Operators of substations and converter stations send people out day and night to read gauges and look for hot joints. They need an outdoor patrol robot: a wheeled machine that drives the station's paths alone and carries an optical and a thermal camera on a head that turns and tilts. They run a few robots per station for years, so their own electricians must be able to change the battery and the camera unit on site.

The paths already have a magnetic strip and radio tags. The dock has three contacts 30 mm apart, one above the other. The middle one is 416.5 mm above the floor, and their mouths are 330 mm to the left of the strip. People and live equipment stand close by, so the robot must stop when it touches something ahead, and needs an emergency stop.

It is a mid-priced professional machine, 150 a year. The maker is a sheet-metal and machining shop. It cannot write off steel moulds or die-casting dies at this volume.

| Item | Target |
|---|---|
| Length; width (head ahead); height | at most 950; 650; 1,400 mm |
| Mass without added cameras | at most 110 kg |
| Added camera payload | 3 kg |
| Camera height, looking level | at least 0.9 m |
| View | all round; 25° down to 80° up |
| Head speed | turn 30°/s, tilt 10°/s |
| Travel speed | at least 1 m/s |
| Slope, climbing, holding and descending | 10° |
| Ground clearance | at least 50 mm |
| Turn on the spot | within a 1.2 m circle |
| Patrol on one charge | 5 h at 200 W average, 32 V |
| Weather | -20 to +45 °C, rain; camera unit IP65 |

**Design reasoning**

## What the paths ask of the machine

The slope sets the drive. At the mass limit with payload, 113 kg on 10° pulls back with 113 × 9.81 × sin 10° = 192 N. Rolling resistance of 2% adds 22 N. The camera height works against the slope, because a tall, short machine tips. Everything heavy therefore goes low, and only the cameras go high.

## Two driven wheels and two casters

Four driven wheels steered by skidding would grip well. With a 400 mm wheelbase and a friction of 0.7, though, turning on the spot takes about 150 N m of yaw. Over a 486 mm track that is 310 N a side, or 43 N m at a 140 mm wheel radius. Car-type steering cannot turn on the spot at all.

I choose two driven wheels in front and two 150 mm casters behind. Driving forward, the 280 mm tyres meet a low step before the casters do. The casters sit on a beam that rocks 4.7° each way on a 16 mm pin, so both driven wheels stay loaded on uneven ground.

## Wheel drives

Each wheel has a 0.64 N m servo and a 40:1 planetary gearbox: 0.64 × 40 × 0.9 = 23 N m. Two of them pull 2 × 23 / 0.14 = 329 N against the 214 N needed. At 3,000 rpm the wheel turns at 75 rpm, which is 1.1 m/s. In line, 135 mm of motor and 70 mm of gearbox would not fit the 170 mm from the midline to the side plate, so the gearbox is right-angled.

The spring brakes hold 2 × 0.4 × 40 / 0.9 / 0.14 = 254 N. Hand releases let a dead robot be pushed.

The axle is C45 and runs in two 6205 bearings. At the 57 N m peak, the 16.5 mm left under its keyway sees 65 MPa in shear. An Oldham coupling rated at 80 N m takes up misalignment between gearbox and axle.

## Frame, battery and shell

The frame is welded from laser-cut and bent steel: a 2.3 mm floor under 4.8 mm side plates. It needs no tooling. An aluminium deck roofs the wheels and carries the computer, the control board and the charging arm. A steel tube raises the camera unit.

Five hours at 200 W takes 1,000 Wh, and a 32 V, 40 Ah battery holds 1,280. Peak draw is 2 × 25 A for the drives plus 8 A, and the battery gives 80 A for 10 s. It stands on a tray under the floor, behind the axle, where it holds the tail down.

The shell is one piece of vacuum-formed ASA on a single forming tool. An injection mould is ruled out by the brief, and bent sheet would need many seams to make fenders and a neck. Its 10 mm screw holes sit round 8 mm sleeves, so it has 1 mm all round to grow in the sun.

## Camera head

A tilt axis through the head would balance it, but the arms would have to pass outside the lamp pods, which are 433 mm across. I put the axis in the top of the pan housing, with two short arms under the head. Both motors then sit in one sealed casting. The price is an unbalanced head: an estimated 10.7 kg, all taken at the head's mid-height of 152 mm above the axis, plus 3 kg at about 136 mm, together at most 20 N m.

A planetary reducer would need a brake to hold that. A single-start worm with a lead angle of 3.6° should hold by itself.

- **Tilt:** 0.7 N m × 80 × 0.4 = 22 N m, at 160 / 80 = 2 rpm, or 12°/s.
- **Pan:** 0.35 × 60 × 0.4 = 8 N m at 40°/s. On a 10° slope with the head straight up, 13.7 kg stands at most 0.2 m off the axis and asks for up to 4.7 N m.

The two 7908 pan bearings see 27 N m from that same offset. Over their 20 mm spacing this is about 1.4 kN each, well within the static rating of some 10 kN.

The pan housing is sand-cast A356, milled on its seats; a wooden pattern suits 150 a year. The head is a sawn 6063 extrusion with 3 mm walls, closed by milled end plates on foam rings. Both mitres are cut at the saw.

## Touching, stopping and docking

The bumper has 30 mm of travel on two guide rods. Two inductive switches stop forward travel only, so the robot can back off. Ultrasonic sensors slow it to 0.25 m/s near an obstacle. From there it stops in 0.25² / (2 × 1.5) = 21 mm, within the 27 mm left after play and switching. The other 6 mm give switch and driver 24 ms to react.

The emergency stop cuts the small motors at once, ramps the wheels down, then drops the contactor.

An aluminium skid under the nose protects the magnetic sensor, which reads through it. For charging, a bought push rod moves three copper blades 150 mm out. Their tips reach 365 mm from the midline, 35 mm into the dock's contacts. The wheels are enabled only with the arm in.

## Cables

Rail-mounted power and network units sit on a bulkhead ahead of the axle. Leads to the camera unit run up inside the tube to a connector that mates as the unit is set down. A slip ring carries them past the pan axis. The head's cable leaves through the hollow end of the tilt shaft, so outside the housing it turns with the head, and only a short length inside has to flex.

## Assembly and service

1. Weld and paint the frame, then fit sensors, drives, wheels and casters.
2. Fit the loaded rail and the bumper, then the deck and the pedestal.
3. Lower the dressed shell and screw it on.
4. Set the bench-built camera unit on its dowels and tighten four dome nuts.
5. Close the front panel and raise the battery from below.

The camera unit lifts off the same way. For the battery, the tail is jacked up by 100 mm with about 210 N and set on stands, a block goes under the skid, and the tray is let down on an air cushion and drawn out rearward.

## Check against the brief

- **Size:** met. 844 mm long, 570 wide, and 1,227 high at its highest, with the head 30° down. Turned crossways, the head can reach 0.4 m from its axis, so it must look ahead in a gate.
- **Mass:** not shown yet. The design figure is 90 kg; adding up the pieces gives nearer 99.9, to be weighed. That leaves 10 kg below the limit for scanner, counterweight, tail edge and battery heater, whose weights are still to be added up.
- **Payload torque, view and head speed:** head speed is met by calculation, 40 and 12°/s. So is the view, all round and 30° down to 90° up, except on the way down a slope, where it is missed so far. Lifting 3 kg isn't shown: at rated torque the tilt margin is only about 2 N m, on an assumed worm efficiency of 0.4. A stronger tilt motor has to be worked out, and lifting the full payload in wind and cold is to be tested, as is the worm's self-locking under vibration. Both windows are taken, so added cameras go outside: each yoke arm has four M6 holes for a bracket, which comes with the camera, reaches out under the lamp pod and holds a camera up to 105 mm wide beside it. Brackets and cameras together may weigh 3 kg, with their centre no farther from the tilt axis than the 136 mm reckoned, as 3 kg on the roof would ask for more than those 2 N m. Connecting them is missed so far: the built-in cameras take both network links of the slip ring, and the sealed head has no outlet for another lead. A way for more pictures, and for the added cameras' power, has to be worked out.
- **Camera height:** met, 1.03 m.
- **Travel speed:** met, 1.1 m/s.
- **Slope:** climbing is met, and so is holding with the nose uphill. At 113 kg the driven wheels then carry about 670 N, so climbing takes a friction of 214 / 670 = 0.32, and wet paving gives about 0.5. With the nose downhill, the cameras added and the head turned back and up, I estimate that it tips at little more than 10°, so holding that way is to be tested. Descending is to be tested. I estimate the mass centre at 101 mm behind the axle and 358 mm up. With the head turned back, a power loss on a descent can tip the robot onto its skid, and it may stay there until lifted. It therefore descends at 0.15 m/s, and the controller brings the head level and ahead before every downhill stretch and keeps it there, at the cost of every other view on the way down. The brief makes no such exception: a mass centre lower or farther back must be found, which would help holding too, or the buyer asked. With the cameras added, the mass centre then lies 100 mm behind the axle and 378 mm up, and the tail lifts at 103 × 9.81 × cos 10° × 100 / 378 = 263 N. At a power loss the spring brakes pull 254 N, which is close, and brakes often exceed their rating. One that holds the slope but cannot lift the tail has to be chosen. The motors brake at only 0.5 m/s² on the way down. That takes 103 × (9.81 × sin 10° + 0.5) = 227 N and stops the robot in 0.15² / (2 × 0.5) = 23 mm, within the bumper's 27.
- **Ground clearance:** met, 61 mm under the skid.
- **Turning circle:** met, 1.09 m, and the new tail edge must stay inside 1.2 m.
- **Patrol time:** met by calculation for a new, warm battery, with 280 Wh spare. Near -20 °C, LiFePO4 cells lose more than that, and they must not be charged below 0 °C. The battery therefore needs a heater and lagging, still to be designed, then to be tested in the cold.
- **Weather:** to be tested. The camera unit is sealed, but the body is only a drained rain hood.
- **Strip, tags and dock:** met in position, with the middle blade 416.5 mm up and the others 30 mm above and below it; reading and contact are to be tested.
- **Stopping on touch:** missed so far, then to be tested. It relies on the ultrasonic sensors: from full speed the robot needs 0.4 m. The bumper spans the fenders' 570 mm, as one of 498 mm would leave them 36 mm outside on each side. It hangs down to 90 mm, as one that ended at 122 mm would let anything lower pass under it; any lower, it would land before the skid when the robot nods. Whether that spares a toe is to be tested. Nothing guards the tail. A soft switching edge round it, standing out past the trailing casters, must stop the robot within its own give when it touches someone. A straight edge 570 mm wide would have only 18 mm between the casters and the 1.2 m circle, so its corners, its give and the speed backward have to be worked out together. A safety-rated laser scanner approved for outdoor use has to take over the slowing. It will tell on the price, and its weight in the nose needs as much again at the tail; its place, with a free view ahead, has to be worked out too.
- **Emergency stop:** provided, on the back wall; stopping time to be tested.
- **Changing battery and camera unit on site:** to be tested. The battery needs a jack, which is the clumsiest job on the robot. The jack therefore comes with a kit: stands at the tail's two corners, clear of the tray, and a block under the skid hold the robot, and a hand-pumped air cushion that sinks flat to the floor holds the tray, before anyone reaches underneath.
- **Tooling:** met, no steel moulds or dies for casting. The head and pod profiles do need an extrusion die each.
- **Price:** not costed; parts and hours must be priced before release.

You will not find the tail edge, the scanner, the battery heater, the newly chosen wheel brakes, the stronger tilt motor or the added cameras' link in the model that follows. Tail edge and scanner hold up any run among people, the heater any in frost, the brakes any down a slope, the tilt motor and the link only the added cameras.

design.py (build123d, millimetres) builds the pieces and their assembly, and ends with product, the parts list, where each made piece names the folder of its shop programs. Its other words: bodies: what moves as one, the first standing still; joins: how the copies of a body hold; joints: a tree, each at 0 in the pose drawn; flexible: thin and springy; stops: copies that meet at the end of a range; couples: gears, screws, belts and cables; rolls: how it runs on the floor; springs: their two ends; cables: drawn only; order: each copy with the way it comes from, and how far; show: about six seconds of the product at work; along: threaded on before the wire is fixed; bends: pressed aside as the other moves; yearly: how many are made in a year; spec: the ratings, loads, sizes and flows of such a product; drives: what moves each axis; tools: tool points with their payload; unit: two parts of one bought reducer or screw. Part 1 of 5:

FILE: design.py
"""Substation inspection robot: a two-wheel rover with trailing casters and a pan-tilt camera head.

The nose points to -y and +x is the robot's left. The origin lies on the floor under the drive axle.
"""

import math
from functools import cache

from build123d import *


# ---------------------------------------------------------------- axes
AXLE_Z, TYRE_D, TYRE_W, TYRE_X = 140, 280, 70, 208  # TYRE_X: the tyre's inner face
PAN_Y, PAN_Z, PAN_POSE = 62, 736, 6  # PAN_Z: the pan housing's underside
TILT_Y, TILT_Z, TILT_POSE = 50, 166, 24  # from the pan housing's origin
BEAM_Y, BEAM_Z, BEAM_ROCK = 395, 218, 4.7
CASTER_X, CASTER_TRAIL, CASTER_D, CASTER_H = 165, 40, 150, 190
BUMPER_TRAVEL, CHARGER_TRAVEL, WIPER_SWING, LEVER_SWING = 30, 150, 80, 25
GEAR_RATIO, PAN_TEETH, TILT_TEETH = 40, 60, 80

# ---------------------------------------------------------------- stock and fasteners
GAUGE_16, GAUGE_14, GAUGE_13, GAUGE_11, PLATE_5, PLATE_6, PLATE_10 = 1.52, 1.9, 2.28, 3.04, 4.76, 6.35, 9.53
LEAF_T = 0.38
BEND_RADIUS = {LEAF_T: 2, GAUGE_16: 2, GAUGE_14: 2, GAUGE_13: 3, GAUGE_11: 4, PLATE_5: 6, PLATE_6: 8}
CLEAR = {2: 2.4, 3: 3.4, 4: 4.5, 5: 5.5, 6: 6.6, 8: 9}  # ISO 273 medium
PITCH = {2: 0.4, 3: 0.5, 4: 0.7, 5: 0.8, 6: 1, 8: 1.25, 12: 1.5, 22: 1.5, 40: 1.5}
KEY, KEY_SINK, KEY_RISE = 6, 3.5, 2.8  # DIN 6885 key 6 x 6: its depth in shaft and hub
CLINCH = {4: (5.4, 7.9, 2), 5: (6.4, 8.7, 2), 6: (8.7, 11, 4), 8: (10.5, 12.7, 5.5)}  # self-clinching nuts: hole, body, height
GASKET, PANEL_GAP, PAD_GAP, FOAM = 1, 2, 2, 1.5  # gaps that seals and pads fill; foam is FOAM times as thick as its gap

# ---------------------------------------------------------------- shell
WALL, PANEL_WALL, BUMPER_WALL, DRAFT = 4.3, 3, 3, 2.6  # the walls are what forming leaves of each sheet
SKIRT_X, SKIRT_Z, TOP_Z, EDGE_R = 238, 168, 598, 18
KNEE_Y, KNEE_Z, KNEE_R, SLOPE_ANGLE = -309, 272, 60, 29
BACK_TOP, BACK_FOOT, TAIL_END = (225, TOP_Z), (243, 345), (482, 278)
NOSE_SILL_Z, TAIL_SILL_Z = 209, 198
FENDER_X, FENDER_R, FENDER_ROOT_R, ARCH_R = 286, 163, 177, 151
NECK_Y, NECK_A, NECK_B, NECK_Z, NECK_FLARE, NECK_HOLE = 48, 107, 160, 638, 10, 156
RING_H, COLLAR_H, TONGUE_Z = 11, 21, 610
GRILLE_Y, GRILLE_Z, GRILLE_D, GRILLE_SLOT, GRILLE_PITCH, GRILLE_SLOTS = 56, 433, 134, 4.8, 10, 13
STAY_SCREWS, DECK_TAB_SCREWS, TAIL_SCREW = [(33, 524), (95, 524)], [(-71, 351), (153, 351)], (286, 220)
REAR_SCREW_X, REAR_SCREW_Z, SHELL_HOLE = 80, 230, 10  # the holes leave room round the sleeves for the shell to grow in the sun
PANEL_W, PANEL_TOP, PANEL_FOOT, PANEL_R = 398, 310, -53, 22  # along the slope, from the knee
PANEL_SCREW_X, PANEL_SCREW_UP, PANEL_SCREW_DOWN = 171, 271, -20
SONAR_X, SONAR_UP, PORT_UP = 148, (70, 250), 333
GRIP_W, GRIP_H, GRIP_UP, GRIP_DEEP = 112, 40, 232, 15
LAMP_SEAT, WHIP_SEAT, ROD_SEAT = (178, -89, 607), (-195, 352, 321), (-246, -219, 333)
LAMP_SEAT_D, WHIP_SEAT_D, WHIP_STUD = 60, 28, 26
FITTING, FITTING_HOLE = 22, 22.5  # IEC 60947 panel hole for M22 fittings
BUMPER_W, BUMPER_H, BUMPER_DROP, BUMPER_D, BUMPER_Y, BUMPER_Z, BUMPER_SCREW_X = 568, 114, 32, 50, -326, 165, 190  # BUMPER_DROP: how much farther it reaches below its rods than above
BAR_W, BAR_Y, BAR_Z = 338, -240, 61
SENSOR_SIZE, SENSOR_Y, SKID_SCREW_Z = (320, 36, 15), -214, 105

# ---------------------------------------------------------------- frame
FLOOR_Z, CHEEK_X, CHEEK_TOP, CHEEK_FLANGE = 80, 175, 326, 30
FLOOR_TOP, CHEEK_IN, DECK_TOP = FLOOR_Z + GAUGE_13, CHEEK_X - PLATE_5, CHEEK_TOP + GAUGE_11
NOSE_Y, BULKHEAD_Y, RAIL_Z, BRIDGE_Z, BOLT_X = -242, -60, 255, 249.2, 157  # BRIDGE_Z: under the caster bridge's web
BEAM_W, BEAM_PLAY, PIN_D, BUFFER_X = 96, 0.75, 16, 100
BATTERY_SIZE, BATTERY_Y, BAY_X, BAY_Y = (245, 185, 230), 188, 146, 65  # BAY: the floor's opening, through which the battery is lowered
DECK_FRONT, DECK_REAR, REAR_GUARD_Y, TAIL_BAR = -196, 222, 53, (424, 60, 20)
PILLAR_D, PILLAR_WALL, PILLAR_TOP, STAY_TOP = 76, 2, 668, 552
FAN_HOLES, FAN_L, FOOT_PCD = 82.5, 38, 120
CHARGER_Y, CHARGER_Z, GUIDE_Z, CARRIER_X, BLADE_PITCH = 163, 405, 446, 140, 30
CARRIER_T, ROD_SEAT_T, BLADE_SEAT_T, CARRIER_SKIRT = 25, 18, 23, 80  # the blade carrier, what is left of it under screws and blades, and its skirt
CONTROL_BOARD, CONTROL_AT, PAN_BOARD, BOARD_T = (130, 120), (125, -112), (110, 72), 1.6
HOOD_W, HOOD_L, HOOD_H, HOOD_FOOT, ENTRY_T, ENTRY_Z, LEAD_D, PLUG_PITCH = 138, 152, 46, 14, 10, 34, 5, 22  # the board's hood, inside, and the foam walls that its leads pass
CONTROL_ROWS = {-51: ("supply", "sonar", "guide", "reader", "drivers"), 51: ("computer", "pan-tilt", "lamp", "fan", "push rod")}
CONTROL_PLUGS = {name: ((k - 2) * PLUG_PITCH, y) for y, row in CONTROL_ROWS.items() for k, name in enumerate(row)}
PAN_PLUGS = {"tilt motor": (-25, 29), "slip ring": (0, 29), "head": (25, 29), "pan motor": (-32, -29), "pan encoder": (32, -29), "tilt encoder": (46, 0)}

# ---------------------------------------------------------------- wheel drive
GEARBOX_X, MOTOR_X, MOTOR_Y, HOUSING_X, HUB_X, DISC_X, DISC_T = 105, 35, -55, 164, 218, 246, 9
FLANGE_D, FLANGE_PCD, GEARBOX_PCD, MOTOR_PCD, WHEEL_PCD, WHEEL_PILOT = 100, 84, 52, 70, 68, 40
RIM_D, RIM_LIP_D, SPOKES = 162, 176, 5

# ---------------------------------------------------------------- pan-tilt unit
PAN_W, PAN_H, PAN_BACK, PAN_WALL, PAN_FLOOR, FOOT_CEILING = 180, 217, 102, 6, 14, -38
PAN_HEEL, BACK_LEAN, PAN_STOCK = 74, 12, 4  # PAN_STOCK: cast onto the faces that are milled
SEAT_RISE, SEAT_STOCK = 2, 2.5  # the milled seats inside, for worm brackets and read heads
SEAT_X = PAN_W / 2 - PAN_WALL - SEAT_RISE
FLOOR_SEAT, WALL_SEAT = ((-43, 62), (-70, 13)), ((110, 158), (-87, -12))  # in x and y; along and under the seam
SEAM_Y, SEAM_LEAN, COVER_WALL, COVER_RIM = -66, 21, 5, 7
PAD_Y, PAD_W, PAD_H, PAD_RISE, PAD_BOSS = 48, 104, 38, 2.5, 25  # on the front cover
SIDE_COVER_T, SIDE_COVER_R, SIDE_COVER_L, SIDE_COVER_LEAN = 11, 36, 117, 13
ARM_X, ARM_T = 103, 18
MODULE, WORM_D, WORM_Z, WORM_BASE, BACKLASH, FACE_W = 1, 16, 40, 34, 0.05, 10
NEMA_SIDE, NEMA_HOLES, NEMA_PILOT, NEMA_SHAFT = 57, 47.14, 38.1, 6.35  # NEMA 23 face
HEAD_W, HEAD_FLOOR, HEAD_TOP, HEAD_CROWN, HEAD_WALL, HEAD_SOLE = 244, 75, 229, 7, 3, 5  # heights above the tilt axis
CHIN_Y, CHIN_W, CHIN_BOW, HEEL_Y, FRONT_MITRE, BACK_MITRE = -141, 220, 12, 212, 14, 15
BEZEL_Y, BEZEL_T, PANE_T, BACK_Y = -138, 10, GAUGE_11, 208
END_PLAY, SEAL_GAP, SEAL_W, SPIGOT_H = 1.2, 4.5, 6.2, 8  # the end plates' play and foam rings take up the extrusion's tolerance
WINDOW_Z, WINDOW_A, WINDOW_B, LENS_X, LENS_Z, WIPER_Z = 92, 108, 100, 50, 130, 100
SPOT_X, SPOT_Z, SPOT_D, VENTS, VENT_PITCH, VENT_Z = 93, 187, 38, 13, 13, 212
POD_X, POD_Z, POD_R, POD_Y, POD_L, POD_LENS = 168, 135, 42, -86, 116, 52


def tan(angle):
    return math.tan(math.radians(angle))


def polar(r, angle):
    return r * math.cos(math.radians(angle)), r * math.sin(math.radians(angle))


def side_x(z):
    """Half the shell's width at a height."""
    return SKIRT_X - (z - SKIRT_Z) * tan(DRAFT)


LEAD_ANGLE = math.degrees(math.asin(MODULE / WORM_D))
WORM_LEAD = math.pi * MODULE / math.cos(math.radians(LEAD_ANGLE))


def pitch_r(teeth):
    return teeth * WORM_LEAD / (2 * math.pi)


# ---------------------------------------------------------------- modelling helpers
def seat(x, y, z, way=(0, 0, 1)):
    """A place on a face, with its z pointing out of that face."""
    return Plane((x, y, z), z_dir=way).location


def ring_of(count, pcd, z=0, start=45, way=(0, 0, 1)):
    return [seat(*polar(pcd / 2, start + k * 360 / count), z, way) for k in range(count)]


def grid_of(xs, ys, z=0, way=(0, 0, 1)):
    return [seat(x, y, z, way) for x in xs for y in ys]


def pair(size, middle=0):
    return middle - size / 2, middle + size / 2


def within(frames, places):
    """Each place in each frame."""
    return [f * p for f in (frames if isinstance(frames, list) else [frames]) for p in places]


def outline(corners):
    """A polygon from corners (x, y) or (x, y, radius)."""
    area = sum(a[0] * b[1] - a[1] * b[0] for a, b in zip(corners, corners[1:] + corners[:1]))
    with BuildSketch() as sketch:
        Polygon(*[c[:2] for c in (corners if area > 0 else corners[::-1])], align=None)
        for corner in corners:
            if len(corner) > 2 and corner[2]:
                fillet(sketch.vertices().sort_by_distance((*corner[:2], 0))[0], corner[2])
    return sketch.sketch


def mirrored(corners):
    """The corners of one half, followed by their mirror image about x = 0."""
    return corners + [(-c[0], *c[1:]) for c in corners[::-1]]


def broken(corners, c=0.5):
    """The corners with a chamfer on each sharp outside one: the lead-in of bores and shaft ends."""
    area = sum(a[0] * b[1] - a[1] * b[0] for a, b in zip(corners, corners[1:] + corners[:1]))
    out = []
    for before, corner, after in zip(corners[-1:] + corners, corners, corners[1:] + corners[:1]):
        here = Vector(corner[:2])
        a, b = here - Vector(before[:2]), Vector(after[:2]) - here
        if len(corner) == 2 and corner[0] and a.cross(b).Z * math.copysign(1, area) > 0.9 * a.length * b.length and min(a.length, b.length) > 2.1 * c:
            out += [tuple(here - a.normalized() * c)[:2], tuple(here + b.normalized() * c)[:2]]
        else:
            out.append(corner)
    return out


def strip(line, t, r):
    """The section of a sheet of thickness t that follows a middle line, with inside radius r."""
    points, sides = [Vector(p) for p in line], {1: [], -1: []}
    ways = [(b - a).normalized() for a, b in zip(points, points[1:])]
    for point, before, after in zip(points, ways[:1] + ways, ways + ways[-1:]):
        mitre = Vector(-before.Y - after.Y, before.X + after.X) / (1 + before.dot(after))
        turn = before.cross(after).Z
        for side, corners in sides.items():
            corner = point + mitre * (side * t / 2)
            corners.append((corner.X, corner.Y, 0 if abs(turn) < 1e-9 else r if turn * side > 0 else r + t))
    return outline(sides[1] + sides[-1][::-1])


def fold(section, reach):
    """Bent sheet from its section (plane, middle line, thickness), to each side of that plane."""
    plane, line, t = section
    extrude(plane * strip(line, t, BEND_RADIUS[t]), reach, both=True)


def trim(plane, corners, mode=Mode.INTERSECT):
    """Keeps, or cuts away, what lies inside an outline as seen square to a plane."""
    extrude(plane * outline(corners), 600, both=True, mode=mode)


def turn(profile, mode=Mode.ADD):
    """A body of revolution about z from corners (r, z)."""
    revolve(Plane.XZ * outline(profile), Axis.Z, mode=mode)


def block(xs, ys, zs, r=0, mode=Mode.ADD):
    """A box between limits, with upright corners of radius r."""
    corners = [(xs[0], ys[0], r), (xs[1], ys[0], r), (xs[1], ys[1], r), (xs[0], ys[1], r)]
    extrude(Plane.XY.offset(zs[0]) * outline(corners), zs[1] - zs[0], mode=mode)


def boss(d, places, z0, z1, mode=Mode.ADD):
    """A cylinder from z0 to z1 along the z of each place."""
    add([Solid.make_cylinder(d / 2, z1 - z0, Plane(p * Pos(0, 0, z0))) for p in places], mode=mode)


def drill(d, places, depth, start=0):
    """A hole into the face of each place, from start to depth."""
    boss(d, places, -depth, -start, Mode.SUBTRACT)


def countersink(d, places, depth):
    """The seat and clearance hole of an ISO 10642 screw."""
    add([Solid.make_cone(d / 2, 1.12 * d, 0.62 * d, Plane(p * Pos(0, 0, -0.62 * d))) for p in places], mode=Mode.SUBTRACT)
    drill(CLEAR[d], places, depth)


def key_seat(r, z, length, width=KEY, depth=KEY_SINK):
    """A round-ended keyway on the +x side of a shaft of radius r."""
    with BuildSketch() as slot:
        SlotOverall(length, width, rotation=90)
    extrude(Plane.YZ.offset(r - depth) * Pos(0, z) * slot.sketch, depth + 1, mode=Mode.SUBTRACT)


def keyway(r, zs):
    """The broached keyway on the +x side of a bore of radius r."""
    block((0, r + KEY_RISE), pair(KEY), zs, mode=Mode.SUBTRACT)


HERE = [Location()]
UP, DOWN, LEFTWARD, RIGHTWARD, REARWARD, FORWARD = (0, 0, 1), (0, 0, -1), (1, 0, 0), (-1, 0, 0), (0, 1, 0), (0, -1, 0)
FLIP = Rot(180, 0, 0)

# ---------------------------------------------------------------- frames that pieces are placed in
SIDES = [Location(), Rot(0, 0, 180)]
DRIVES = [Pos(0, 0, AXLE_Z) * Rot(0, 90 * s, 0) for s in (1, -1)]  # z runs outward along the axle
MOTORS = [d * Pos(0, MOTOR_Y, MOTOR_X) * Rot(-90, 0, 0) for d in DRIVES]  # z runs along the motor's shaft
SERVOS = [MOTORS[0] * Rot(0, 0, 180), MOTORS[1]]  # x points up
SLOPE = Pos(0, KNEE_Y, KNEE_Z) * Rot(90 - SLOPE_ANGLE, 0, 0)  # y runs up the slope, z out of it
KNEE = Rot(SLOPE_ANGLE - DRAFT, 0, 0)  # the upright face under the knee, from SLOPE
PANEL = SLOPE * Pos(0, -PANEL_GAP * tan((SLOPE_ANGLE - DRAFT) / 2), PANEL_GAP)  # stands off both faces by its seal
TAIL = Pos(0, TAIL_END[0] + (TAIL_END[1] - REAR_SCREW_Z) * tan(DRAFT), REAR_SCREW_Z) * Rot(DRAFT - 90, 0, 0)  # z out of the rear wall
TRAY = Pos(0, BATTERY_Y, FLOOR_Z)  # the face that the battery stands on
BUMPER = Pos(0, BUMPER_Y, BUMPER_Z) * Rot(90, 0, 0)  # z points forward
CASTERS = [Pos(s * CASTER_X, BEAM_Y, CASTER_H) for s in (1, -1)]
CHARGER = Pos(0, CHARGER_Y, CHARGER_Z) * Rot(0, 90, 0) * Rot(0, 0, 90)  # z along the stroke, x rearward, y up
NECK = Pos(0, PAN_Y, PAN_Z)
PAN = NECK * Rot(0, 0, PAN_POSE)
SEAM = Pos(0, SEAM_Y, 0) * Rot(90 - SEAM_LEAN, 0, 0)  # the front cover's face, from PAN
SEAM_L = PAN_H / math.cos(math.radians(SEAM_LEAN))
HEAD = PAN * Pos(0, TILT_Y, TILT_Z) * Rot(-TILT_POSE, 0, 0)
TILT_SHAFT = HEAD * Rot(0, 90, 0) * Rot(0, 0, 180)  # z to the left, x up the arms
TILT_WHEEL_X = WORM_BASE - SEAT_X
PAN_RING_D, TILT_RING_D = 52, 35  # encoder rings
WORM_UNITS = [  # from PAN: z from the motor along the worm, x toward the wheel
    Plane((-WORM_Z, -pitch_r(PAN_TEETH) - WORM_D / 2, PAN_FLOOR + WORM_BASE), x_dir=REARWARD, z_dir=LEFTWARD).location,
    Plane((TILT_WHEEL_X, TILT_Y - WORM_Z, TILT_Z - pitch_r(TILT_TEETH) - WORM_D / 2), x_dir=UP, z_dir=REARWARD).location,
]
ENCODER_HEADS = [  # from PAN: z from the seat along the axis, y away from it
    Pos(0, 0, PAN_FLOOR) * Rot(0, 0, -90),
    Plane((SEAT_X, TILT_Y, TILT_Z), x_dir=REARWARD, z_dir=RIGHTWARD).location * Rot(0, 0, SEAM_LEAN) * Pos(0, (TILT_RING_D - PAN_RING_D) / 2),
]
BEZEL = Pos(0, BEZEL_Y, 0) * Rot(90, 0, 0)  # from HEAD: y up, z along the line of sight
PODS = [BEZEL * Pos(s * POD_X, POD_Z, BEZEL_Y - POD_Y) * Rot(0, 0, 90 - 90 * s) for s in (1, -1)]  # x points outward
WIPER = BEZEL * Pos(0, WIPER_Z, 0)


def on_side(y, z, s=1, sunk=0):
    """A place on the shell's left (1) or right (-1) wall."""
    return seat(s * side_x(z), y, z, (s, 0, tan(DRAFT))) * Pos(0, 0, -sunk)


def on_back(x, z):
    lean = (BACK_FOOT[0] - BACK_TOP[0]) / (BACK_TOP[1] - BACK_FOOT[1])
    return seat(x, BACK_TOP[0] + (TOP_Z - z) * lean, z, (0, 1, lean))


def on_sides(spots, sunk=0):
    return [on_side(y, z, s, sunk) for s in (1, -1) for y, z in spots]


def beneath(places, depth):
    """The places on the far side of what is so deep, pointing away from it."""
    return [p * Pos(0, 0, -depth) * FLIP for p in places]


# ---------------------------------------------------------------- screw and fitting patterns
REAR_SCREWS = grid_of(pair(2 * REAR_SCREW_X), [0])
SHELL_SCREWS = on_sides([*STAY_SCREWS, *DECK_TAB_SCREWS, TAIL_SCREW]) + within(TAIL, REAR_SCREWS)
SHELL_NUTS = beneath(on_sides(STAY_SCREWS), WALL + GAUGE_13) + beneath(on_sides(DECK_TAB_SCREWS) + on_sides([TAIL_SCREW]), WALL + GAUGE_11)
PANEL_SCREWS = grid_of(pair(2 * PANEL_SCREW_X), [PANEL_SCREW_UP]) + within(KNEE, grid_of(pair(2 * PANEL_SCREW_X), [PANEL_SCREW_DOWN]))
PANEL_HOLES = [PANEL.inverse() * SLOPE * p * Pos(0, 0, PANEL_GAP) for p in PANEL_SCREWS]
SONARS = grid_of(pair(2 * SONAR_X), SONAR_UP, PANEL_WALL)
SONAR_KEY = Pos(0, FITTING / 2)
FITTINGS = {"camera": SLOPE * Pos(0, PORT_UP), "lamp": Pos(LAMP_SEAT), "stop": on_back(0, 530), "key": on_back(-80, 530), "microphone": on_back(80, 530)}
LAMP_HOLE = Pos(*LAMP_SEAT[:2], TOP_Z)
TAIL_FALL = (BACK_FOOT[1] - TAIL_END[1]) / (TAIL_END[0] - BACK_FOOT[0])
WHIP_HOLE = seat(*WHIP_SEAT[:2], BACK_FOOT[1] - (WHIP_SEAT[1] - BACK_FOOT[0]) * TAIL_FALL, (0, TAIL_FALL, 1))
WHIP_GRIP = 2 * (WHIP_SEAT[2] - WHIP_HOLE.position.Z) + WALL * math.hypot(1, TAIL_FALL)  # two bevel washers and the shell between them
FITTING_HOLES = list((FITTINGS | {"lamp": LAMP_HOLE}).values())
COLLAR_SCREWS = grid_of(pair(110), pair(200, NECK_Y), NECK_Z - WALL, DOWN)
BLOCK_SCREWS = [on_side(y, z, -1, WALL) * FLIP for y, z in ((-240, 280), (-216, 280))]
BLOCK_PORT = on_side(ROD_SEAT[1], 297, -1)
BUMPER_SCREWS = grid_of(pair(2 * BUMPER_SCREW_X), [0])
BUSH_TAIL, SWITCH_TRIP = 28, 2  # a switch in each cheek sees the head of its rod until that has gone in by SWITCH_TRIP
BUMPER_SWITCHES = [seat(s * CHEEK_IN, NOSE_Y + BUSH_TAIL + SWITCH_TRIP, BUMPER_Z, (-s, 0, 0)) for s in (1, -1)]
SKID_SCREWS = [seat(x, BAR_Y, SKID_SCREW_Z, FORWARD) for x in (-150, 0, 150)]
BAR_SCREWS = grid_of(pair(140), [SENSOR_Y], FLOOR_TOP)
READER_SCREWS = grid_of(pair(110), [-110], FLOOR_TOP)
DRIVERS = [Pos(s * 122, -134, FLOOR_TOP) for s in (1, -1)]
DRIVER_SCREWS = grid_of([0], pair(112), 5)
BATTERY_SCREWS = grid_of(pair(274), pair(24), -GAUGE_11, DOWN)  # from TRAY
TRAY_SCREWS = grid_of(pair(2 * BOLT_X), (-68, 42), -GAUGE_11, DOWN)
GUARD_SPOTS, REAR_GUARD_SPOTS = [(-196, 114), (-196, 297), (232, 297), (214, 114)], [(REAR_GUARD_Y + 14, z) for z in (114, 297)]
GUARD_SCREWS = {s: [seat(s * (CHEEK_X + GAUGE_16), y, z, (s, 0, 0)) for y, z in GUARD_SPOTS] for s in (1, -1)}
REAR_GUARD_SCREWS = [seat(s * (CHEEK_X + GAUGE_16), y, z, (s, 0, 0)) for s in (1, -1) for y, z in REAR_GUARD_SPOTS]
REAR_GUARD_PORT = seat(-148, REAR_GUARD_Y + GAUGE_16, 188, REARWARD)
RAIL_SCREWS = [seat(x, BULKHEAD_Y - 1, RAIL_Z, FORWARD) for x in pair(296)]
DECK_SCREWS = grid_of(pair(2 * BOLT_X), [-28, 205], DECK_TOP)
PEDESTAL_BOLTS = grid_of(pair(2 * BOLT_X), pair(70, PAN_Y), DECK_TOP + PLATE_5)
COMPUTER = Pos(-53, -120, DECK_TOP)
COMPUTER_SCREWS = grid_of(pair(166), pair(100), 4.5)
ACTUATOR_SCREWS = grid_of((-105, 36), pair(52, CHARGER_Y), DECK_TOP + 5)
CONTROL = Pos(*CONTROL_AT, CHEEK_TOP + 12)
CONTROL_HOLES = grid_of(pair(CONTROL_BOARD[0] - 10), pair(CONTROL_BOARD[1] - 10))
HOOD = Pos(*CONTROL_AT, DECK_TOP)
HOOD_SCREWS = grid_of(pair(HOOD_W + 2 * HOOD_FOOT - 10), pair(100), GASKET + GAUGE_16)
VENTS_AT = [on_side(GRILLE_Y, GRILLE_Z, s, WALL + GAUGE_13) for s in (1, -1)]
VENT_UNITS = [Plane(v.position, x_dir=REARWARD, z_dir=-Plane(v).z_dir).location for v in VENTS_AT]  # z points inboard
VENT_SCREWS = grid_of(pair(FAN_HOLES), pair(FAN_HOLES), 6)
CASTER_BOLTS = grid_of(pair(80), pair(60), -4, DOWN)  # caster plate 100 x 85, holes 80 x 60
BUFFERS = grid_of(pair(2 * BUFFER_X), [BEAM_Y], BRIDGE_Z, DOWN)
PIVOT = seat(0, BEAM_Y, BEAM_Z, FORWARD)
HOUSING_SCREWS = ring_of(4, FLANGE_PCD, CHEEK_X + 10)
GEARBOX_SCREWS = ring_of(4, GEARBOX_PCD, GEARBOX_X + 8)
MOTOR_SCREWS = ring_of(4, MOTOR_PCD, -7, way=DOWN)
WHEEL_BOLTS = ring_of(4, WHEEL_PCD, DISC_X + DISC_T + 9)
FOOT_BOLTS, FOOT_DOWELS = ring_of(4, FOOT_PCD), ring_of(2, FOOT_PCD, start=0)
CONNECTOR_SCREWS = grid_of(pair(40), [0], 3)
SPINDLE_SCREWS = ring_of(4, 36, FOOT_CEILING, way=DOWN)
PAN_HUB_SCREWS = ring_of(4, 82, -5, start=0, way=DOWN)
SLIP_RING_SCREWS = ring_of(3, 31.5, 72, start=30)
BRACKET_DOWEL, BRACKET_SCREWS = seat(-8, -WORM_BASE, 8, FORWARD), [seat(-15, -WORM_BASE, z, FORWARD) for z in (22, 50)]
BRACKET_GRIP, BRACKET_SINK = 4.8, 11.5  # the bracket swings on its dowel, in the play of its screws, to set the mesh by 0.6 each way
STEPPER_SCREWS = grid_of(pair(NEMA_HOLES), pair(NEMA_HOLES), -5, DOWN)
ENCODER_SCREWS = grid_of(pair(14), [54], 0, DOWN)
COVER_SCREWS = grid_of(pair(PAN_W - 16), (9, SEAM_L - 11))
LID = Pos(0, PAN_HEEL, 0) * Rot(-BACK_LEAN, 0, 0) * Pos(0, GASKET, 63) * Rot(90, 0, 0)  # from PAN: z points into the housing
LID_SIZE, LID_OPENING = (156, 108), (130, 84)
LID_SCREWS = grid_of(pair(LID_SIZE[0] - 14), pair(LID_SIZE[1] - 14), -GAUGE_11, DOWN)
PAN_BOARD_HOLES = grid_of(pair(PAN_BOARD[0] - 10), pair(PAN_BOARD[1] - 10))
SIDE_COVERS = [Plane((s * PAN_W / 2, TILT_Y, TILT_Z), x_dir=(0, s, 0), z_dir=(s, 0, 0)).location * Rot(0, 0, -s * SIDE_COVER_LEAN) for s in (1, -1)]  # from PAN
SIDE_COVER_SCREWS = [seat(0, y, SIDE_COVER_T - 4) for y in (29, -76, -SIDE_COVER_L - 21)]
ARM_SCREWS = [(y, HEAD_FLOOR - PLATE_10 / 2) for y in (-40, 50, 78)]
SADDLE_SCREWS = grid_of(pair(176), (-25, 64), HEAD_FLOOR - PLATE_10, DOWN) + [seat(0, -43, HEAD_FLOOR - PLATE_10, DOWN)]
CARRIER_SCREWS = grid_of((-80, -37, 37, 80), [-92], HEAD_FLOOR, DOWN)
CARRIER_TOP = HEAD_FLOOR + HEAD_SOLE + PLATE_6
CAMERA_SCREWS = grid_of(pair(2 * LENS_X), (-70, -20), CARRIER_TOP - PLATE_6, DOWN)
HUB_BOX_SCREWS = grid_of(pair(88), [55], CARRIER_TOP + 3)
SOLE_SCREW_X, CHIN_SEAT, DRAINS = pair(140), 3, grid_of(pair(220), [BEZEL_Y + BEZEL_T - 2], HEAD_FLOOR, DOWN)
CHIN_SCREWS = grid_of(SOLE_SCREW_X, [BEZEL_Y + BEZEL_T / 2], HEAD_FLOOR - CHIN_SEAT, DOWN)
CHIN_HOLE = 8.3  # round the sleeves through which these screws clamp the bezel
END_SCREWS = grid_of(SOLE_SCREW_X, [BACK_Y - BEZEL_T / 2], HEAD_FLOOR, DOWN)
POD_SCREWS, POD_ACCESS = ([seat(x, 0, z, LEFTWARD) for z in (-20, -70)] for x in (-37, POD_R + 7))  # plugged holes in the ridge let the driver in
POD_PORT = seat(HEAD_W / 2 - HEAD_WALL - POD_X, 0, -92, RIGHTWARD)
POD_CAP_HOLES = [(-36, 25), (-36, -25)]
HEAD_SOCKET = Plane((HEAD_W / 2, 120, 158), x_dir=DOWN, z_dir=LEFTWARD).location  # on the plain wall above the flutes
HEAD_OUTLET = seat(22, 0, 24, LEFTWARD)
WIPER_SCREWS = grid_of(pair(32), [0], -BEZEL_T - 4, DOWN)
GUIDE_BLOCK = Pos(0, GUIDE_Z - CHARGER_Z, 95)  # from CHARGER
GUIDE_BLOCK_SCREWS = [seat(x, 12, 0, REARWARD) for x in pair(27)]
BLADES = [Pos(29, GUIDE_Z - CHARGER_Z - 28 + k * BLADE_PITCH, CARRIER_X + BLADE_SEAT_T) for k in (-1, 0, 1)]
BLADE_SCREW = seat(0, 15, GAUGE_11)
ROD_SCREWS = grid_of([0], (0, GUIDE_Z - CHARGER_Z), CARRIER_T)  # from the carrier's back
BLADE_STUDS = within([Pos(0, 0, -CARRIER_X) * blade for blade in BLADES], [BLADE_SCREW])


# ================================================================ shell and covers
def shell_profile():
    foot = SKIRT_Z - 100
    return [(KNEE_Y - (KNEE_Z - foot) * tan(DRAFT), foot), (KNEE_Y, KNEE_Z, KNEE_R), (KNEE_Y + (TOP_Z - KNEE_Z) * tan(SLOPE_ANGLE), TOP_Z, 40),
            (*BACK_TOP, 30), (*BACK_FOOT, 15), (*TAIL_END, 24), (TAIL_END[0] + (TAIL_END[1] - foot) * tan(DRAFT), foot)]


def neck_cone(grow, z0, z1):
    """The oval plinth under the pan unit between two heights, grown all round."""
    with BuildPart() as cone:
        for z in (z0, z1):
            flare = grow + (NECK_Z - z) * tan(NECK_FLARE)
            with BuildSketch(Plane((0, NECK_Y, z))):
                Ellipse(NECK_A + flare, NECK_B + flare)
        loft()
    return cone.part


@cache
def shell_skin(t):
    """The shell as one solid, t under its outer face; at t = WALL it is the forming tool."""
    with BuildPart() as skin:
        with BuildSketch(Plane.YZ):
            add(outline(shell_profile()))
            if t:
                offset(amount=-t)
        extrude(amount=FENDER_X, both=True)
        for s in (1, -1):
            split(bisect_by=Plane(on_side(0, SKIRT_Z, s, t)), keep=Keep.BOTTOM)
        walls = [f for f in skin.faces() if abs(f.normal_at().X) > 0.9]
        fillet([e for f in walls for e in f.edges() if e.center().Z > SKIRT_Z - 90], EDGE_R - t)
        for s in (1, -1):  # fenders: a cone round the axle with a drafted end
            with BuildPart() as fender:
                add(Solid.make_cone(FENDER_ROOT_R - t, FENDER_R - t, FENDER_X - 190, Plane((s * 200, 0, AXLE_Z), x_dir=DOWN, z_dir=(s, 0, 0))))
                split(bisect_by=Plane(seat(s * (FENDER_X - t), 0, AXLE_Z, (s, 0, tan(DRAFT)))), keep=Keep.BOTTOM)
                fillet(fender.faces().sort_by(Axis.X)[-(s > 0)].edges(), 9 - 0.85 * t)
        split(bisect_by=Plane.XY.offset(SKIRT_Z - 15 - t), keep=Keep.TOP)
        roots = [e for e in skin.edges() if abs(math.hypot((e @ 0.5).Y, (e @ 0.5).Z - AXLE_Z) + t - 172) < 3 and abs(abs((e @ 0.5).X) + t - side_x((e @ 0.5).Z)) < 0.2]
        fillet(roots, 16 + t)
        add(neck_cone(-t, TOP_Z - 40, NECK_Z - t))
        fillet([e for e in skin.edges(Select.LAST) if e.geom_type != GeomType.LINE and e.length > 30 and e.bounding_box().max.Z < TOP_Z + 1], 14 + t)
        fillet(skin.faces().sort_by(Axis.Z)[-1].edges(), 7 - 0.85 * t)
    return skin.part


def hatch_corners():
    """The service opening behind the front panel, as seen from the front; its upper corners leave ears for the screws."""
    x, ear = PANEL_W / 2 - 17, PANEL_SCREW_X - 10
    low, step, high = ((SLOPE * Pos(0, up)).position.Z for up in (30, PANEL_SCREW_UP - 11, PANEL_TOP - 18))
    return mirrored([(x, low, 12), (x, step, 6), (ear, step, 10), (ear, high, 8)])


NOSE_SILL = [(-340, SKIRT_Z - 20), (-340, NOSE_SILL_Z), (NOSE_Y, NOSE_SILL_Z, 4), (-230, SKIRT_Z - 20)]
TAIL_SILL = [(510, SKIRT_Z - 20), (510, TAIL_SILL_Z), (220, TAIL_SILL_Z, 8), (194, SKIRT_Z - 20)]
PORT_W, PORT_H, PORT_Y, PORT_Z = 73, 102, CHARGER_Y + 9.5, 425
CHARGER_PORT = [(PORT_Y + y, z, r) for y, z, r in mirrored([(PORT_W / 2, z, 8) for z in pair(PORT_H, PORT_Z)])]


def grille_slots():
    """(height from the grille's middle, length) of each slot."""
    heights = [(k - GRILLE_SLOTS // 2) * GRILLE_PITCH for k in range(GRILLE_SLOTS)]
    return [(h, round(2 * math.sqrt((GRILLE_D / 2) ** 2 - h * h)) - 14) for h in heights]


def make_shell():
    with BuildPart() as shell:
        add(shell_skin(0))
        add(shell_skin(WALL), mode=Mode.SUBTRACT)
        split(bisect_by=Plane.XY.offset(SKIRT_Z), keep=Keep.TOP)
        with BuildSketch(Plane.YZ):  # wheel arches, sills and grilles, alike on both sides
            with Locations((0, AXLE_Z)):
                Circle(ARCH_R)
            add([outline(NOSE_SILL), outline(TAIL_SILL)])
            for height, length in grille_slots():
                with Locations((GRILLE_Y, GRILLE_Z + height)):
                    SlotOverall(length, GRILLE_SLOT)
        extrude(amount=FENDER_X + 10, both=True, mode=Mode.SUBTRACT)
        extrude(Plane.YZ.offset(200) * outline(CHARGER_PORT), 50, mode=Mode.SUBTRACT)
        extrude(Plane.XZ * outline(hatch_corners()), -KNEE_Y, mode=Mode.SUBTRACT)
        drill(NECK_HOLE, [seat(0, PAN_Y, NECK_Z)], WALL + 1, -1)
        for d, places in shell_holes():
            drill(d, places, WALL + 1, -1)
    return shell.part


def shell_holes():
    """(diameter, places on the outer face) of all drilled holes."""
    outside = FLIP * Pos(0, 0, WALL)
    return [(SHELL_HOLE, SHELL_SCREWS), (7, within(SLOPE, PANEL_SCREWS)), (FITTING_HOLE, FITTING_HOLES), (16, [WHIP_HOLE]),
            (3.9, [p * outside for p in COLLAR_SCREWS + BLOCK_SCREWS]), (12, [BLOCK_PORT])]


def panel_outline():
    return mirrored([(PANEL_W / 2, PANEL_FOOT, PANEL_R), (PANEL_W / 2, PANEL_TOP, PANEL_R)])


@cache
def panel_skin(t):
    """All that lies t or more under the front panel's face, before it is trimmed."""
    lean, rise = SLOPE_ANGLE - DRAFT, PANEL_WALL - t
    knee, foot, top = -rise * tan(lean / 2), PANEL_FOOT - 12, PANEL_TOP + 12
    with BuildPart() as skin:
        profile = [(top, -50), (top, rise), (knee, rise, KNEE_R + rise), (foot, rise + (foot - knee) * tan(lean)), (foot, -50)]
        extrude(Plane.YZ * outline(profile), PANEL_W / 2 + 12, both=True)
        with BuildPart(mode=Mode.SUBTRACT) as grip:
            with BuildSketch(Plane((0, GRIP_UP, PANEL_WALL + 2))):
                RectangleRounded(GRIP_W + 2 * t, GRIP_H + 2 * t, 9 + t)
            extrude(amount=-(GRIP_DEEP + 2 + t), taper=6)
            fillet(grip.faces().sort_by(Axis.Z)[0].edges(), 3 + t)
        fillet(skin.faces().filter_by(Plane.XY).sort_by(Axis.Z)[-1].inner_wires()[0].edges(), 6 - t)
    return skin.part


def make_front_panel():
    with BuildPart() as panel:
        add(panel_skin(0))
        add(panel_skin(PANEL_WALL), mode=Mode.SUBTRACT)
        trim(Plane.XY, panel_outline())
        drill(6, PANEL_HOLES, 1, -PANEL_WALL - 1)
        drill(FITTING_HOLE, SONARS, PANEL_WALL + 1, -1)
        drill(3.2, within(SONARS, [SONAR_KEY]), PANEL_WALL + 1, -1)
    return panel.part


RIB, TOP_RIB_L, SIDE_RIB_L = (15, 20, 2), 304, 208
TOP_RIB = Plane((0, PANEL_TOP - 25, 0), x_dir=FORWARD, z_dir=LEFTWARD).location
SIDE_RIBS = [Plane((s * (PANEL_W / 2 - 19), 148, 0), x_dir=(-s, 0, 0), z_dir=(0, -s, 0)).location for s in (1, -1)]


def panel_rib(length):
    """An angle bonded behind the panel, which keeps it down on its seal between the screws."""
    foot, leg, t = RIB
    with BuildPart() as rib:
        extrude(outline([(0, 0), (foot, 0), (foot, t), (t, t), (t, leg), (0, leg)]), length / 2, both=True)
    return rib.part


def make_top_rib():
    return panel_rib(TOP_RIB_L)


def make_side_rib():
    return panel_rib(SIDE_RIB_L)


def make_port_curtain():
    """Closes the charging port; the arm pushes its flaps aside, and they wipe its skirt."""
    with BuildPart() as curtain:
        with BuildSketch():
            RectangleRounded(PORT_W + 12, PORT_H + 16, 8)
            Rectangle(0.8, PORT_H - PORT_W, mode=Mode.SUBTRACT)
            for s in (1, -1):
                with Locations((0, s * (PORT_H - PORT_W) / 2)), PolarLocations(24, 2, 90 * s - 45, 180):
                    SlotOverall(48.8, 0.8, mode=Mode.SUBTRACT)
        extrude(amount=1)
    return curtain.part


@cache
def bumper_skin(t):
    with BuildPart() as skin:
        with BuildSketch(Plane.XY.offset(-BUMPER_D - 10 - t)):
            with Locations((0, -BUMPER_DROP / 2)):
                RectangleRounded(BUMPER_W + 3 - 2 * t, BUMPER_H + 4 - 2 * t, 11 - t)
        extrude(amount=BUMPER_D + 10, taper=DRAFT)
        fillet(skin.faces().sort_by(Axis.Z)[-1].edges(), 6 - t)
    return skin.part


def make_bumper():
    with BuildPart() as bumper:
        add(bumper_skin(0))
        add(bumper_skin(BUMPER_WALL), mode=Mode.SUBTRACT)
        split(bisect_by=Plane.XY.offset(-BUMPER_D), keep=Keep.TOP)
        drill(8.5, BUMPER_SCREWS, BUMPER_WALL + 1)
    return bumper.part


def make_neck_ring():
    """The red band round the neck, with its tongue on the plinth."""
    with BuildPart() as ring:
        add(neck_cone(5, TONGUE_Z - 1, NECK_Z + RING_H))
        add(neck_cone(1.5, TONGUE_Z - 2, NECK_Z), mode=Mode.SUBTRACT)
        with BuildPart(mode=Mode.INTERSECT):
            block(pair(300), pair(400, NECK_Y), (NECK_Z, NECK_Z + RING_H))
            tongue = mirrored([(0.5, NECK_Z + 2), (44, NECK_Z + 2), (44, NECK_Z - 0.5), (23, NECK_Z - 3, 14), (9, TONGUE_Z, 9)])[1:-1]
            extrude(Plane.XZ * outline(tongue), 160)
        with BuildSketch(Plane((0, NECK_Y, NECK_Z))):
            Ellipse(NECK_A - 12, NECK_B - 12)
            with Locations([(p.position.X, p.position.Y - NECK_Y) for p in COLLAR_SCREWS]):
                Circle(16, mode=Mode.SUBTRACT)
        extrude(amount=RING_H, mode=Mode.SUBTRACT)
        drill(3.9, COLLAR_SCREWS, WALL + RING_H)
    return ring.part


def make_collar():
    base = NECK_Z + RING_H
    with BuildPart() as collar:
        for rise, inset in ((0, -1), (8, 2), (15, 9), (19, 19), (COLLAR_H, 30)):
            with BuildSketch(Plane((0, NECK_Y, base + rise))):
                Ellipse(NECK_A - inset * 0.8, NECK_B - inset * 1.3)
        loft()
        for rise, inset in ((0, 4), (8, 8), (14, 17), (COLLAR_H - 3, 34)):
            with BuildSketch(Plane((0, NECK_Y, base + rise))):
                Ellipse(NECK_A - inset * 0.8, NECK_B - inset * 1.3)
        loft(mode=Mode.SUBTRACT)
        boss(10, COLLAR_SCREWS, -WALL - RING_H - 17, -WALL - RING_H)
        drill(2.7, COLLAR_SCREWS, WALL + RING_H + 14)
        boss(153, [seat(0, PAN_Y, base + COLLAR_H)], -2, 7)  # a lip under the pan foot's rim
        drill(147, [seat(0, PAN_Y, base + COLLAR_H)], COLLAR_H, -7)
    return collar.part


def make_lamp_seat():
    """A level seat for the status lamp on the rounded corner of the shell."""
    x, y, top = LAMP_SEAT
    with BuildPart() as pad:
        add(Solid.make_cone(LAMP_SEAT_D / 2 + 2, LAMP_SEAT_D / 2, 20, Plane((x, y, top - 20))))
        fillet(pad.faces().sort_by(Axis.Z)[-1].edges(), 2.5)
        add(shell_skin(0), mode=Mode.SUBTRACT)
        drill(FITTING_HOLE, [FITTINGS["lamp"]], 20)
    return pad.part


def make_bevel_washer():
    """One over and one under the sloping tail stand the whip antenna upright."""
    with BuildPart() as washer:
        boss(WHIP_SEAT_D, HERE, -WHIP_SEAT_D / 2, 0)
        drill(12.5, HERE, WHIP_SEAT_D)
        split(bisect_by=Plane(Pos(WHIP_SEAT).inverse() * WHIP_HOLE), keep=Keep.TOP)
    return washer.part


def make_side_blank():
    """Covers the seat of the second antenna block, which this robot does without."""
    with BuildPart() as blank:
        block(pair(48), pair(84), (0, 2), r=4)
    return blank.part


def make_antenna_block():
    x, y, top = ROD_SEAT
    with BuildPart() as foot:
        extrude(Plane.YZ.offset(x - 13) * outline([(y + 15, top, 4), (y - 19, top, 4), (y - 38, 266, 4), (y + 15, 266, 4)]), 40)
        fillet(foot.faces().sort_by(Axis.X)[0].edges(), 3)
        extrude(Plane.YZ.offset(x - 10.5) * outline([(y + 12.5, top - 3, 1.5), (y - 17, top - 3, 1.5), (y - 34.5, 268.5, 1.5), (y + 12.5, 268.5, 1.5)]), 40, mode=Mode.SUBTRACT)
        boss(8, BLOCK_SCREWS, -WALL - 24.5, 0)
        split(bisect_by=Plane(on_side(0, top, -1)), keep=Keep.TOP)
        drill(12.5, [Pos(ROD_SEAT)], 3)
        drill(2.7, BLOCK_SCREWS, WALL + 14)
    return foot.part


# ================================================================ frame
HALF_6, HALF_5, HALF_11, HALF_13, HALF_14, HALF_16 = PLATE_6 / 2, PLATE_5 / 2, GAUGE_11 / 2, GAUGE_13 / 2, GAUGE_14 / 2, GAUGE_16 / 2
ACROSS = Plane.XZ  # sections of sheets whose bends run lengthwise
ALONG = Plane.YZ  # sections of sheets whose bends run crosswise


def under_wall(z, t):
    """The middle line of a sheet that lies against the inside of the shell's wall."""
    return side_x(z) - (WALL + t / 2) * math.hypot(1, tan(DRAFT)), z


def make_floor():
    with BuildPart() as floor:
        block(pair(2 * CHEEK_X + 14), (BAR_Y + 4, 250), (FLOOR_Z, FLOOR_TOP), r=8)
        drill(CLEAR[5], BAR_SCREWS + READER_SCREWS, GAUGE_13)
        trim(Plane.XY, mirrored([(BAY_X, BAY_Y, 8), (BAY_X, 260)]), Mode.SUBTRACT)
        drill(3, within(DRIVERS, DRIVER_SCREWS), 10)
        drill(CLINCH[6][0], within(TRAY, TRAY_SCREWS), 10)
        drill(20, grid_of([0], (SENSOR_Y, -110), FLOOR_TOP), GAUGE_13)  # sensor plugs
    return floor.part


def cheek_section(s):
    x, z = s * (CHEEK_X - HALF_5), CHEEK_TOP - HALF_5
    return ACROSS, [(x, FLOOR_TOP), (x, z), (s * (CHEEK_X - CHEEK_FLANGE), z)], PLATE_5


def before_tail_plate(z):
    """A corner (y, z) on the tail plate's front face."""
    return TAIL_END[0] + (TAIL_END[1] - z) * tan(DRAFT) - (WALL + TAIL_BAR[2]) * math.hypot(1, tan(DRAFT)), z


def cheek(s):
    nose, under, notch, leg = NOSE_Y + PLATE_5, CHEEK_TOP - 14, BEAM_Y - 64, BEAM_Y + 58
    with BuildPart() as plate:
        fold(cheek_section(s), 500)
        trim(ALONG, [(nose, FLOOR_TOP), (244, FLOOR_TOP), (268, 186, 10), (notch, 200, 5), (notch, 244, 5), (leg, 244, 5), (leg, 210, 3), before_tail_plate(210), before_tail_plate(264),
                     (266, under), (224, under), (224, CHEEK_TOP), (DECK_FRONT, CHEEK_TOP), (DECK_FRONT, under), (-210, under, 5), (-210, 240, 20), (nose, 205)])
        for window in ([(-190, 118, 15), (-80, 118, 15), (-80, 288, 15), (-190, 288, 15)], [(-28, 212, 15), (75, 212, 15), (75, 120, 15), (205, 120, 15), (225, 205, 15), (225, 284, 15), (-28, 284, 15)]):
            trim(ALONG, window, Mode.SUBTRACT)
        drive = DRIVES[s < 0]
        drill(62.4, [drive * Pos(0, 0, CHEEK_X)], PLATE_5)
        drill(CLEAR[6], within(drive, HOUSING_SCREWS), 20)
        drill(CLINCH[6][0], DECK_SCREWS, 10)
        drill(CLINCH[8][0], PEDESTAL_BOLTS, 15)
        drill(4, GUARD_SCREWS[s], GAUGE_16 + PLATE_5)
        drill(5, REAR_GUARD_SCREWS, GAUGE_16 + PLATE_5)
        drill(12, BUMPER_SWITCHES, PLATE_5)  # M12 x 1
    return plate.part


def make_left_cheek():
    return cheek(1)


def make_right_cheek():
    return cheek(-1)


def make_splash_guard():
    """Keeps the tyre's spray out of the cheek's windows; x runs rearward and y up."""
    with BuildPart() as guard:
        extrude(outline([(-203, 106, 6), (-60, 106, 6), (-60, 200, 30), (60, 200, 30), (60, 106, 6), (224, 106, 6), (240, 200, 6), (240, 305, 6), (-203, 305, 6)]), GAUGE_16)
        drill(5, [seat(y, z, GAUGE_16) for y, z in GUARD_SPOTS + REAR_GUARD_SPOTS], GAUGE_16)
    return guard.part


REAR_GUARD_SECTION = Plane.XY.offset(201), mirrored([(CHEEK_IN - HALF_16, REAR_GUARD_Y + 22), (CHEEK_IN - HALF_16, REAR_GUARD_Y + HALF_16)]), GAUGE_16


def make_rear_guard():
    """Shuts the room of drives and rail units off from the casters' spray; it drains below and breathes above."""
    with BuildPart() as guard:
        fold(REAR_GUARD_SECTION, 114)
        drill(CLINCH[4][0], REAR_GUARD_SCREWS, 10)
        drill(24, [REAR_GUARD_PORT], GAUGE_16)
    return guard.part


APRON = Pos(0, BAR_Y + GAUGE_11, SKID_SCREW_Z) * Rot(90, 0, 0)
SKID_SECTION = ALONG, [(BAR_Y + HALF_11, SKID_SCREW_Z + 9), (BAR_Y + HALF_11, BAR_Z + HALF_11), (BAR_Y + 46, BAR_Z + HALF_11)], GAUGE_11


def make_apron():
    """Closes the frame under the nose plate, but for a slit that drains it, and carries the skid."""
    with BuildPart() as apron:
        block(pair(2 * CHEEK_IN), (-21, 25), (-GAUGE_14, 0))
        drill(CLINCH[5][0], within(APRON.inverse(), SKID_SCREWS), 10)
    return apron.part


def make_nose_skid():
    """The bar under the nose: it meets kerb and floor in place of the guide sensor, which reads through the aluminium."""
    with BuildPart() as skid:
        fold(SKID_SECTION, BAR_W / 2)
        drill(CLEAR[5], SKID_SCREWS, GAUGE_11)
    return skid.part


TAIL_BAR_AT = 0, 4, -WALL - TAIL_BAR[2] / 2


def make_tail_plate():
    """Ties the cheeks' tails and backs the shell. Its underside stands proud of the sill: the robot is jacked and lifted here."""
    with BuildPart() as plate:
        block(*map(pair, TAIL_BAR, TAIL_BAR_AT))
        drill(5, REAR_SCREWS, WALL + 12)
    return plate.part


NOSE_DEPTH = NOSE_Y - BUMPER_Y  # from the bumper's face to the nose plate


def make_nose_plate():
    with BuildPart() as plate:
        block(pair(430), pair(76), (-PLATE_5, 0), r=6)
        for x in pair(164):
            block(pair(148, x), pair(46), (-PLATE_5, 0), r=10, mode=Mode.SUBTRACT)
        drill(18, BUMPER_SCREWS, PLATE_5)
    return plate.part


def make_bulkhead():
    with BuildPart() as plate:
        block(pair(2 * CHEEK_IN), pair(96), (-GAUGE_14, 0))
        drill(CLINCH[5][0], grid_of([p.position.X for p in RAIL_SCREWS], [0]), GAUGE_14)
    return plate.part

BRIDGE_Y = BEAM_W / 2 + 2 + BEAM_PLAY + HALF_6  # 2: the flange of a bush
BRIDGE_SECTION = ALONG, [(BEAM_Y - BRIDGE_Y, BEAM_Z - 18), (BEAM_Y - BRIDGE_Y, BRIDGE_Z + HALF_6), (BEAM_Y + BRIDGE_Y, BRIDGE_Z + HALF_6), (BEAM_Y + BRIDGE_Y, BEAM_Z - 18)], PLATE_6
BEAM_SECTION = ALONG, [(BEAM_Y + s * (BEAM_W / 2 - HALF_5), z) for s, z in ((-1, BEAM_Z + 19), (-1, CASTER_H + HALF_5), (1, CASTER_H + HALF_5), (1, BEAM_Z + 19))], PLATE_5


def make_caster_bridge():
    with BuildPart() as bridge:
        fold(BRIDGE_SECTION, CHEEK_IN)
        trim(ACROSS, mirrored([(CHEEK_IN, BRIDGE_Z + PLATE_6), (CHEEK_IN, BEAM_Z - 2), (60, BEAM_Z - 2, 10), (24, BEAM_Z - 18, 10)]))
        boss(PIN_D, [PIVOT], -60, 60, Mode.SUBTRACT)
        drill(CLINCH[8][0], BUFFERS, PLATE_6)
    return bridge.part


def make_caster_beam():
    half = CASTER_X + 54
    with BuildPart() as beam:
        fold(BEAM_SECTION, half)
        trim(ACROSS, mirrored([(half, CASTER_H), (half, BEAM_Z + 2, 4), (70, BEAM_Z + 2, 10), (26, BEAM_Z + 19, 10)]))
        boss(20, [PIVOT], -60, 60, Mode.SUBTRACT)
        drill(CLINCH[8][0], within(CASTERS, CASTER_BOLTS), 10)
    return beam.part


PIN_GRIP = 2 * BRIDGE_Y + PLATE_6
PIN_GROOVE = -PIN_GRIP - 0.8, -PIN_GRIP - 2.15  # for a DIN 6799 clip
PIVOT_PIN = broken([(0, 4), (11, 4), (11, 0), (7.98, 0), (7.98, PIN_GROOVE[0], 0), (6, PIN_GROOVE[0], 0), (6, PIN_GROOVE[1], 0), (7.98, PIN_GROOVE[1], 0), (7.98, -PIN_GRIP - 6), (0, -PIN_GRIP - 6)])


def make_pivot_pin():
    with BuildPart() as pin:
        turn(PIVOT_PIN)
    return pin.part


TAIL_STAY_SECTION = ACROSS, [(CHEEK_X, 246), under_wall(246, GAUGE_11), under_wall(TAIL_SCREW[1] - 12, GAUGE_11)], GAUGE_11


def make_tail_stay():
    with BuildPart() as stay:
        fold(TAIL_STAY_SECTION, 18)
        drill(CLINCH[5][0], [on_side(0, TAIL_SCREW[1])], 10)
    return stay.part


TRAY_Y = BATTERY_SIZE[1] / 2 + 1 + HALF_11
TRAY_GRIP = TRAY_Y + 38
TRAY_SECTION = ALONG, [(-TRAY_Y, 22), (-TRAY_Y, -HALF_11), (TRAY_Y, -HALF_11), (TRAY_Y, 22), (TRAY_GRIP, 22)], GAUGE_11
CLAMP_X, CLAMP_Z = BATTERY_SIZE[0] / 2 + 1 + HALF_14, BATTERY_SIZE[2] + PAD_GAP + HALF_14
CLAMP_SECTION = ACROSS, [(144, HALF_14), (CLAMP_X, HALF_14), (CLAMP_X, CLAMP_Z), (80, CLAMP_Z)], GAUGE_14


def make_battery_tray():
    """Screwed under the floor; it comes down with the battery on it, and is drawn out by the grip at its rear."""
    with BuildPart() as tray:
        fold(TRAY_SECTION, CHEEK_X)
        trim(Plane.XY, mirrored([(128, -110), (128, -82, 4), (CHEEK_X - 3, -82, 6), (CHEEK_X - 3, 56, 6), (128, 56, 4), (60, 84, 4), (60, TRAY_GRIP, 8)]))
        block(pair(96), (TRAY_GRIP - 24, TRAY_GRIP - 6), (0, 30), r=8, mode=Mode.SUBTRACT)
        drill(CLEAR[6], BATTERY_SCREWS, GAUGE_11)
        drill(7, TRAY_SCREWS, GAUGE_11)
    return tray.part


def make_battery_clamp():
    with BuildPart() as clamp:
        fold(CLAMP_SECTION, 22)
        drill(CLEAR[6], BATTERY_SCREWS, GAUGE_11 + GAUGE_14)
    return clamp.part


def make_battery_pad():
    with BuildPart() as pad:
        block((82, 118), pair(40), (0, FOAM * PAD_GAP), r=4)
    return pad.part


DECK_SECTION = ACROSS, mirrored([under_wall(364, GAUGE_11), under_wall(DECK_TOP - HALF_11, GAUGE_11)]), GAUGE_11


def make_deck():
    """Reaches from wall to wall, and so roofs both wheels."""
    with BuildPart() as deck:
        fold(DECK_SECTION, 300)
        trim(Plane.XY, mirrored([(240, DECK_FRONT), (240, DECK_REAR)]))
        drill(CLINCH[5][0], on_sides(DECK_TAB_SCREWS), 10)
        drill(CLEAR[6], DECK_SCREWS, GAUGE_11)
        drill(CLEAR[8], PEDESTAL_BOLTS, 10)
        drill(CLINCH[4][0], within(COMPUTER, COMPUTER_SCREWS) + ACTUATOR_SCREWS + within(HOOD, HOOD_SCREWS), 10)
        drill(4.2, within(CONTROL, CONTROL_HOLES), 14)
    return deck.part


HOOD_X = HOOD_W / 2 + HALF_16
HOOD_SECTION = ACROSS, mirrored([(HOOD_X + HOOD_FOOT, GASKET + HALF_16), (HOOD_X, GASKET + HALF_16), (HOOD_X, HOOD_H + HALF_16)]), GAUGE_16
ENTRY_HOLES = grid_of([x for x, y in CONTROL_PLUGS.values() if y > 0], [ENTRY_Z])


def make_board_hood():
    """With the deck and two foam walls, a tight metal box round the control board."""
    with BuildPart() as hood:
        fold(HOOD_SECTION, HOOD_L / 2)
        drill(CLEAR[4], HOOD_SCREWS, GAUGE_16)
    return hood.part


def make_hood_gasket():
    with BuildPart() as gasket:
        block((HOOD_W / 2 + 3, HOOD_X + HOOD_FOOT), pair(HOOD_L), (0, 1.2 * GASKET))
        drill(CLEAR[4], HOOD_SCREWS, 5)
    return gasket.part


def make_entry_wall():
    """The hood squeezes it round the leads, which are laid in with their plugs on."""
    with BuildPart() as wall:  # a knife cut from the top to each hole is left out
        extrude(outline(mirrored([(HOOD_W / 2 + 3, 0), (HOOD_W / 2 + 3, 1), (HOOD_W / 2 + 1, 3), (HOOD_W / 2 + 1, HOOD_H + 1, 3)])), -ENTRY_T)
        drill(LEAD_D, ENTRY_HOLES, ENTRY_T)
    return wall.part


PEDESTAL_SECTION = ALONG, [(PAN_Y + s * 62, DECK_TOP + z) for s, z in ((-1, 30), (-1, HALF_5), (1, HALF_5), (1, 30))], PLATE_5
PILLAR_Z = DECK_TOP + PLATE_5
PILLAR_L = PILLAR_TOP - PLATE_10 - PILLAR_Z
PILLAR_PORT = seat(0, -PILLAR_D / 2, 90, FORWARD)
STAY_SECTION = ACROSS, mirrored([under_wall(372, GAUGE_13), under_wall(STAY_TOP - HALF_13, GAUGE_13)]), GAUGE_13


def make_pedestal_foot():
    with BuildPart() as foot:
        fold(PEDESTAL_SECTION, CHEEK_X)
        drill(CLEAR[8], PEDESTAL_BOLTS, PLATE_5)
    return foot.part
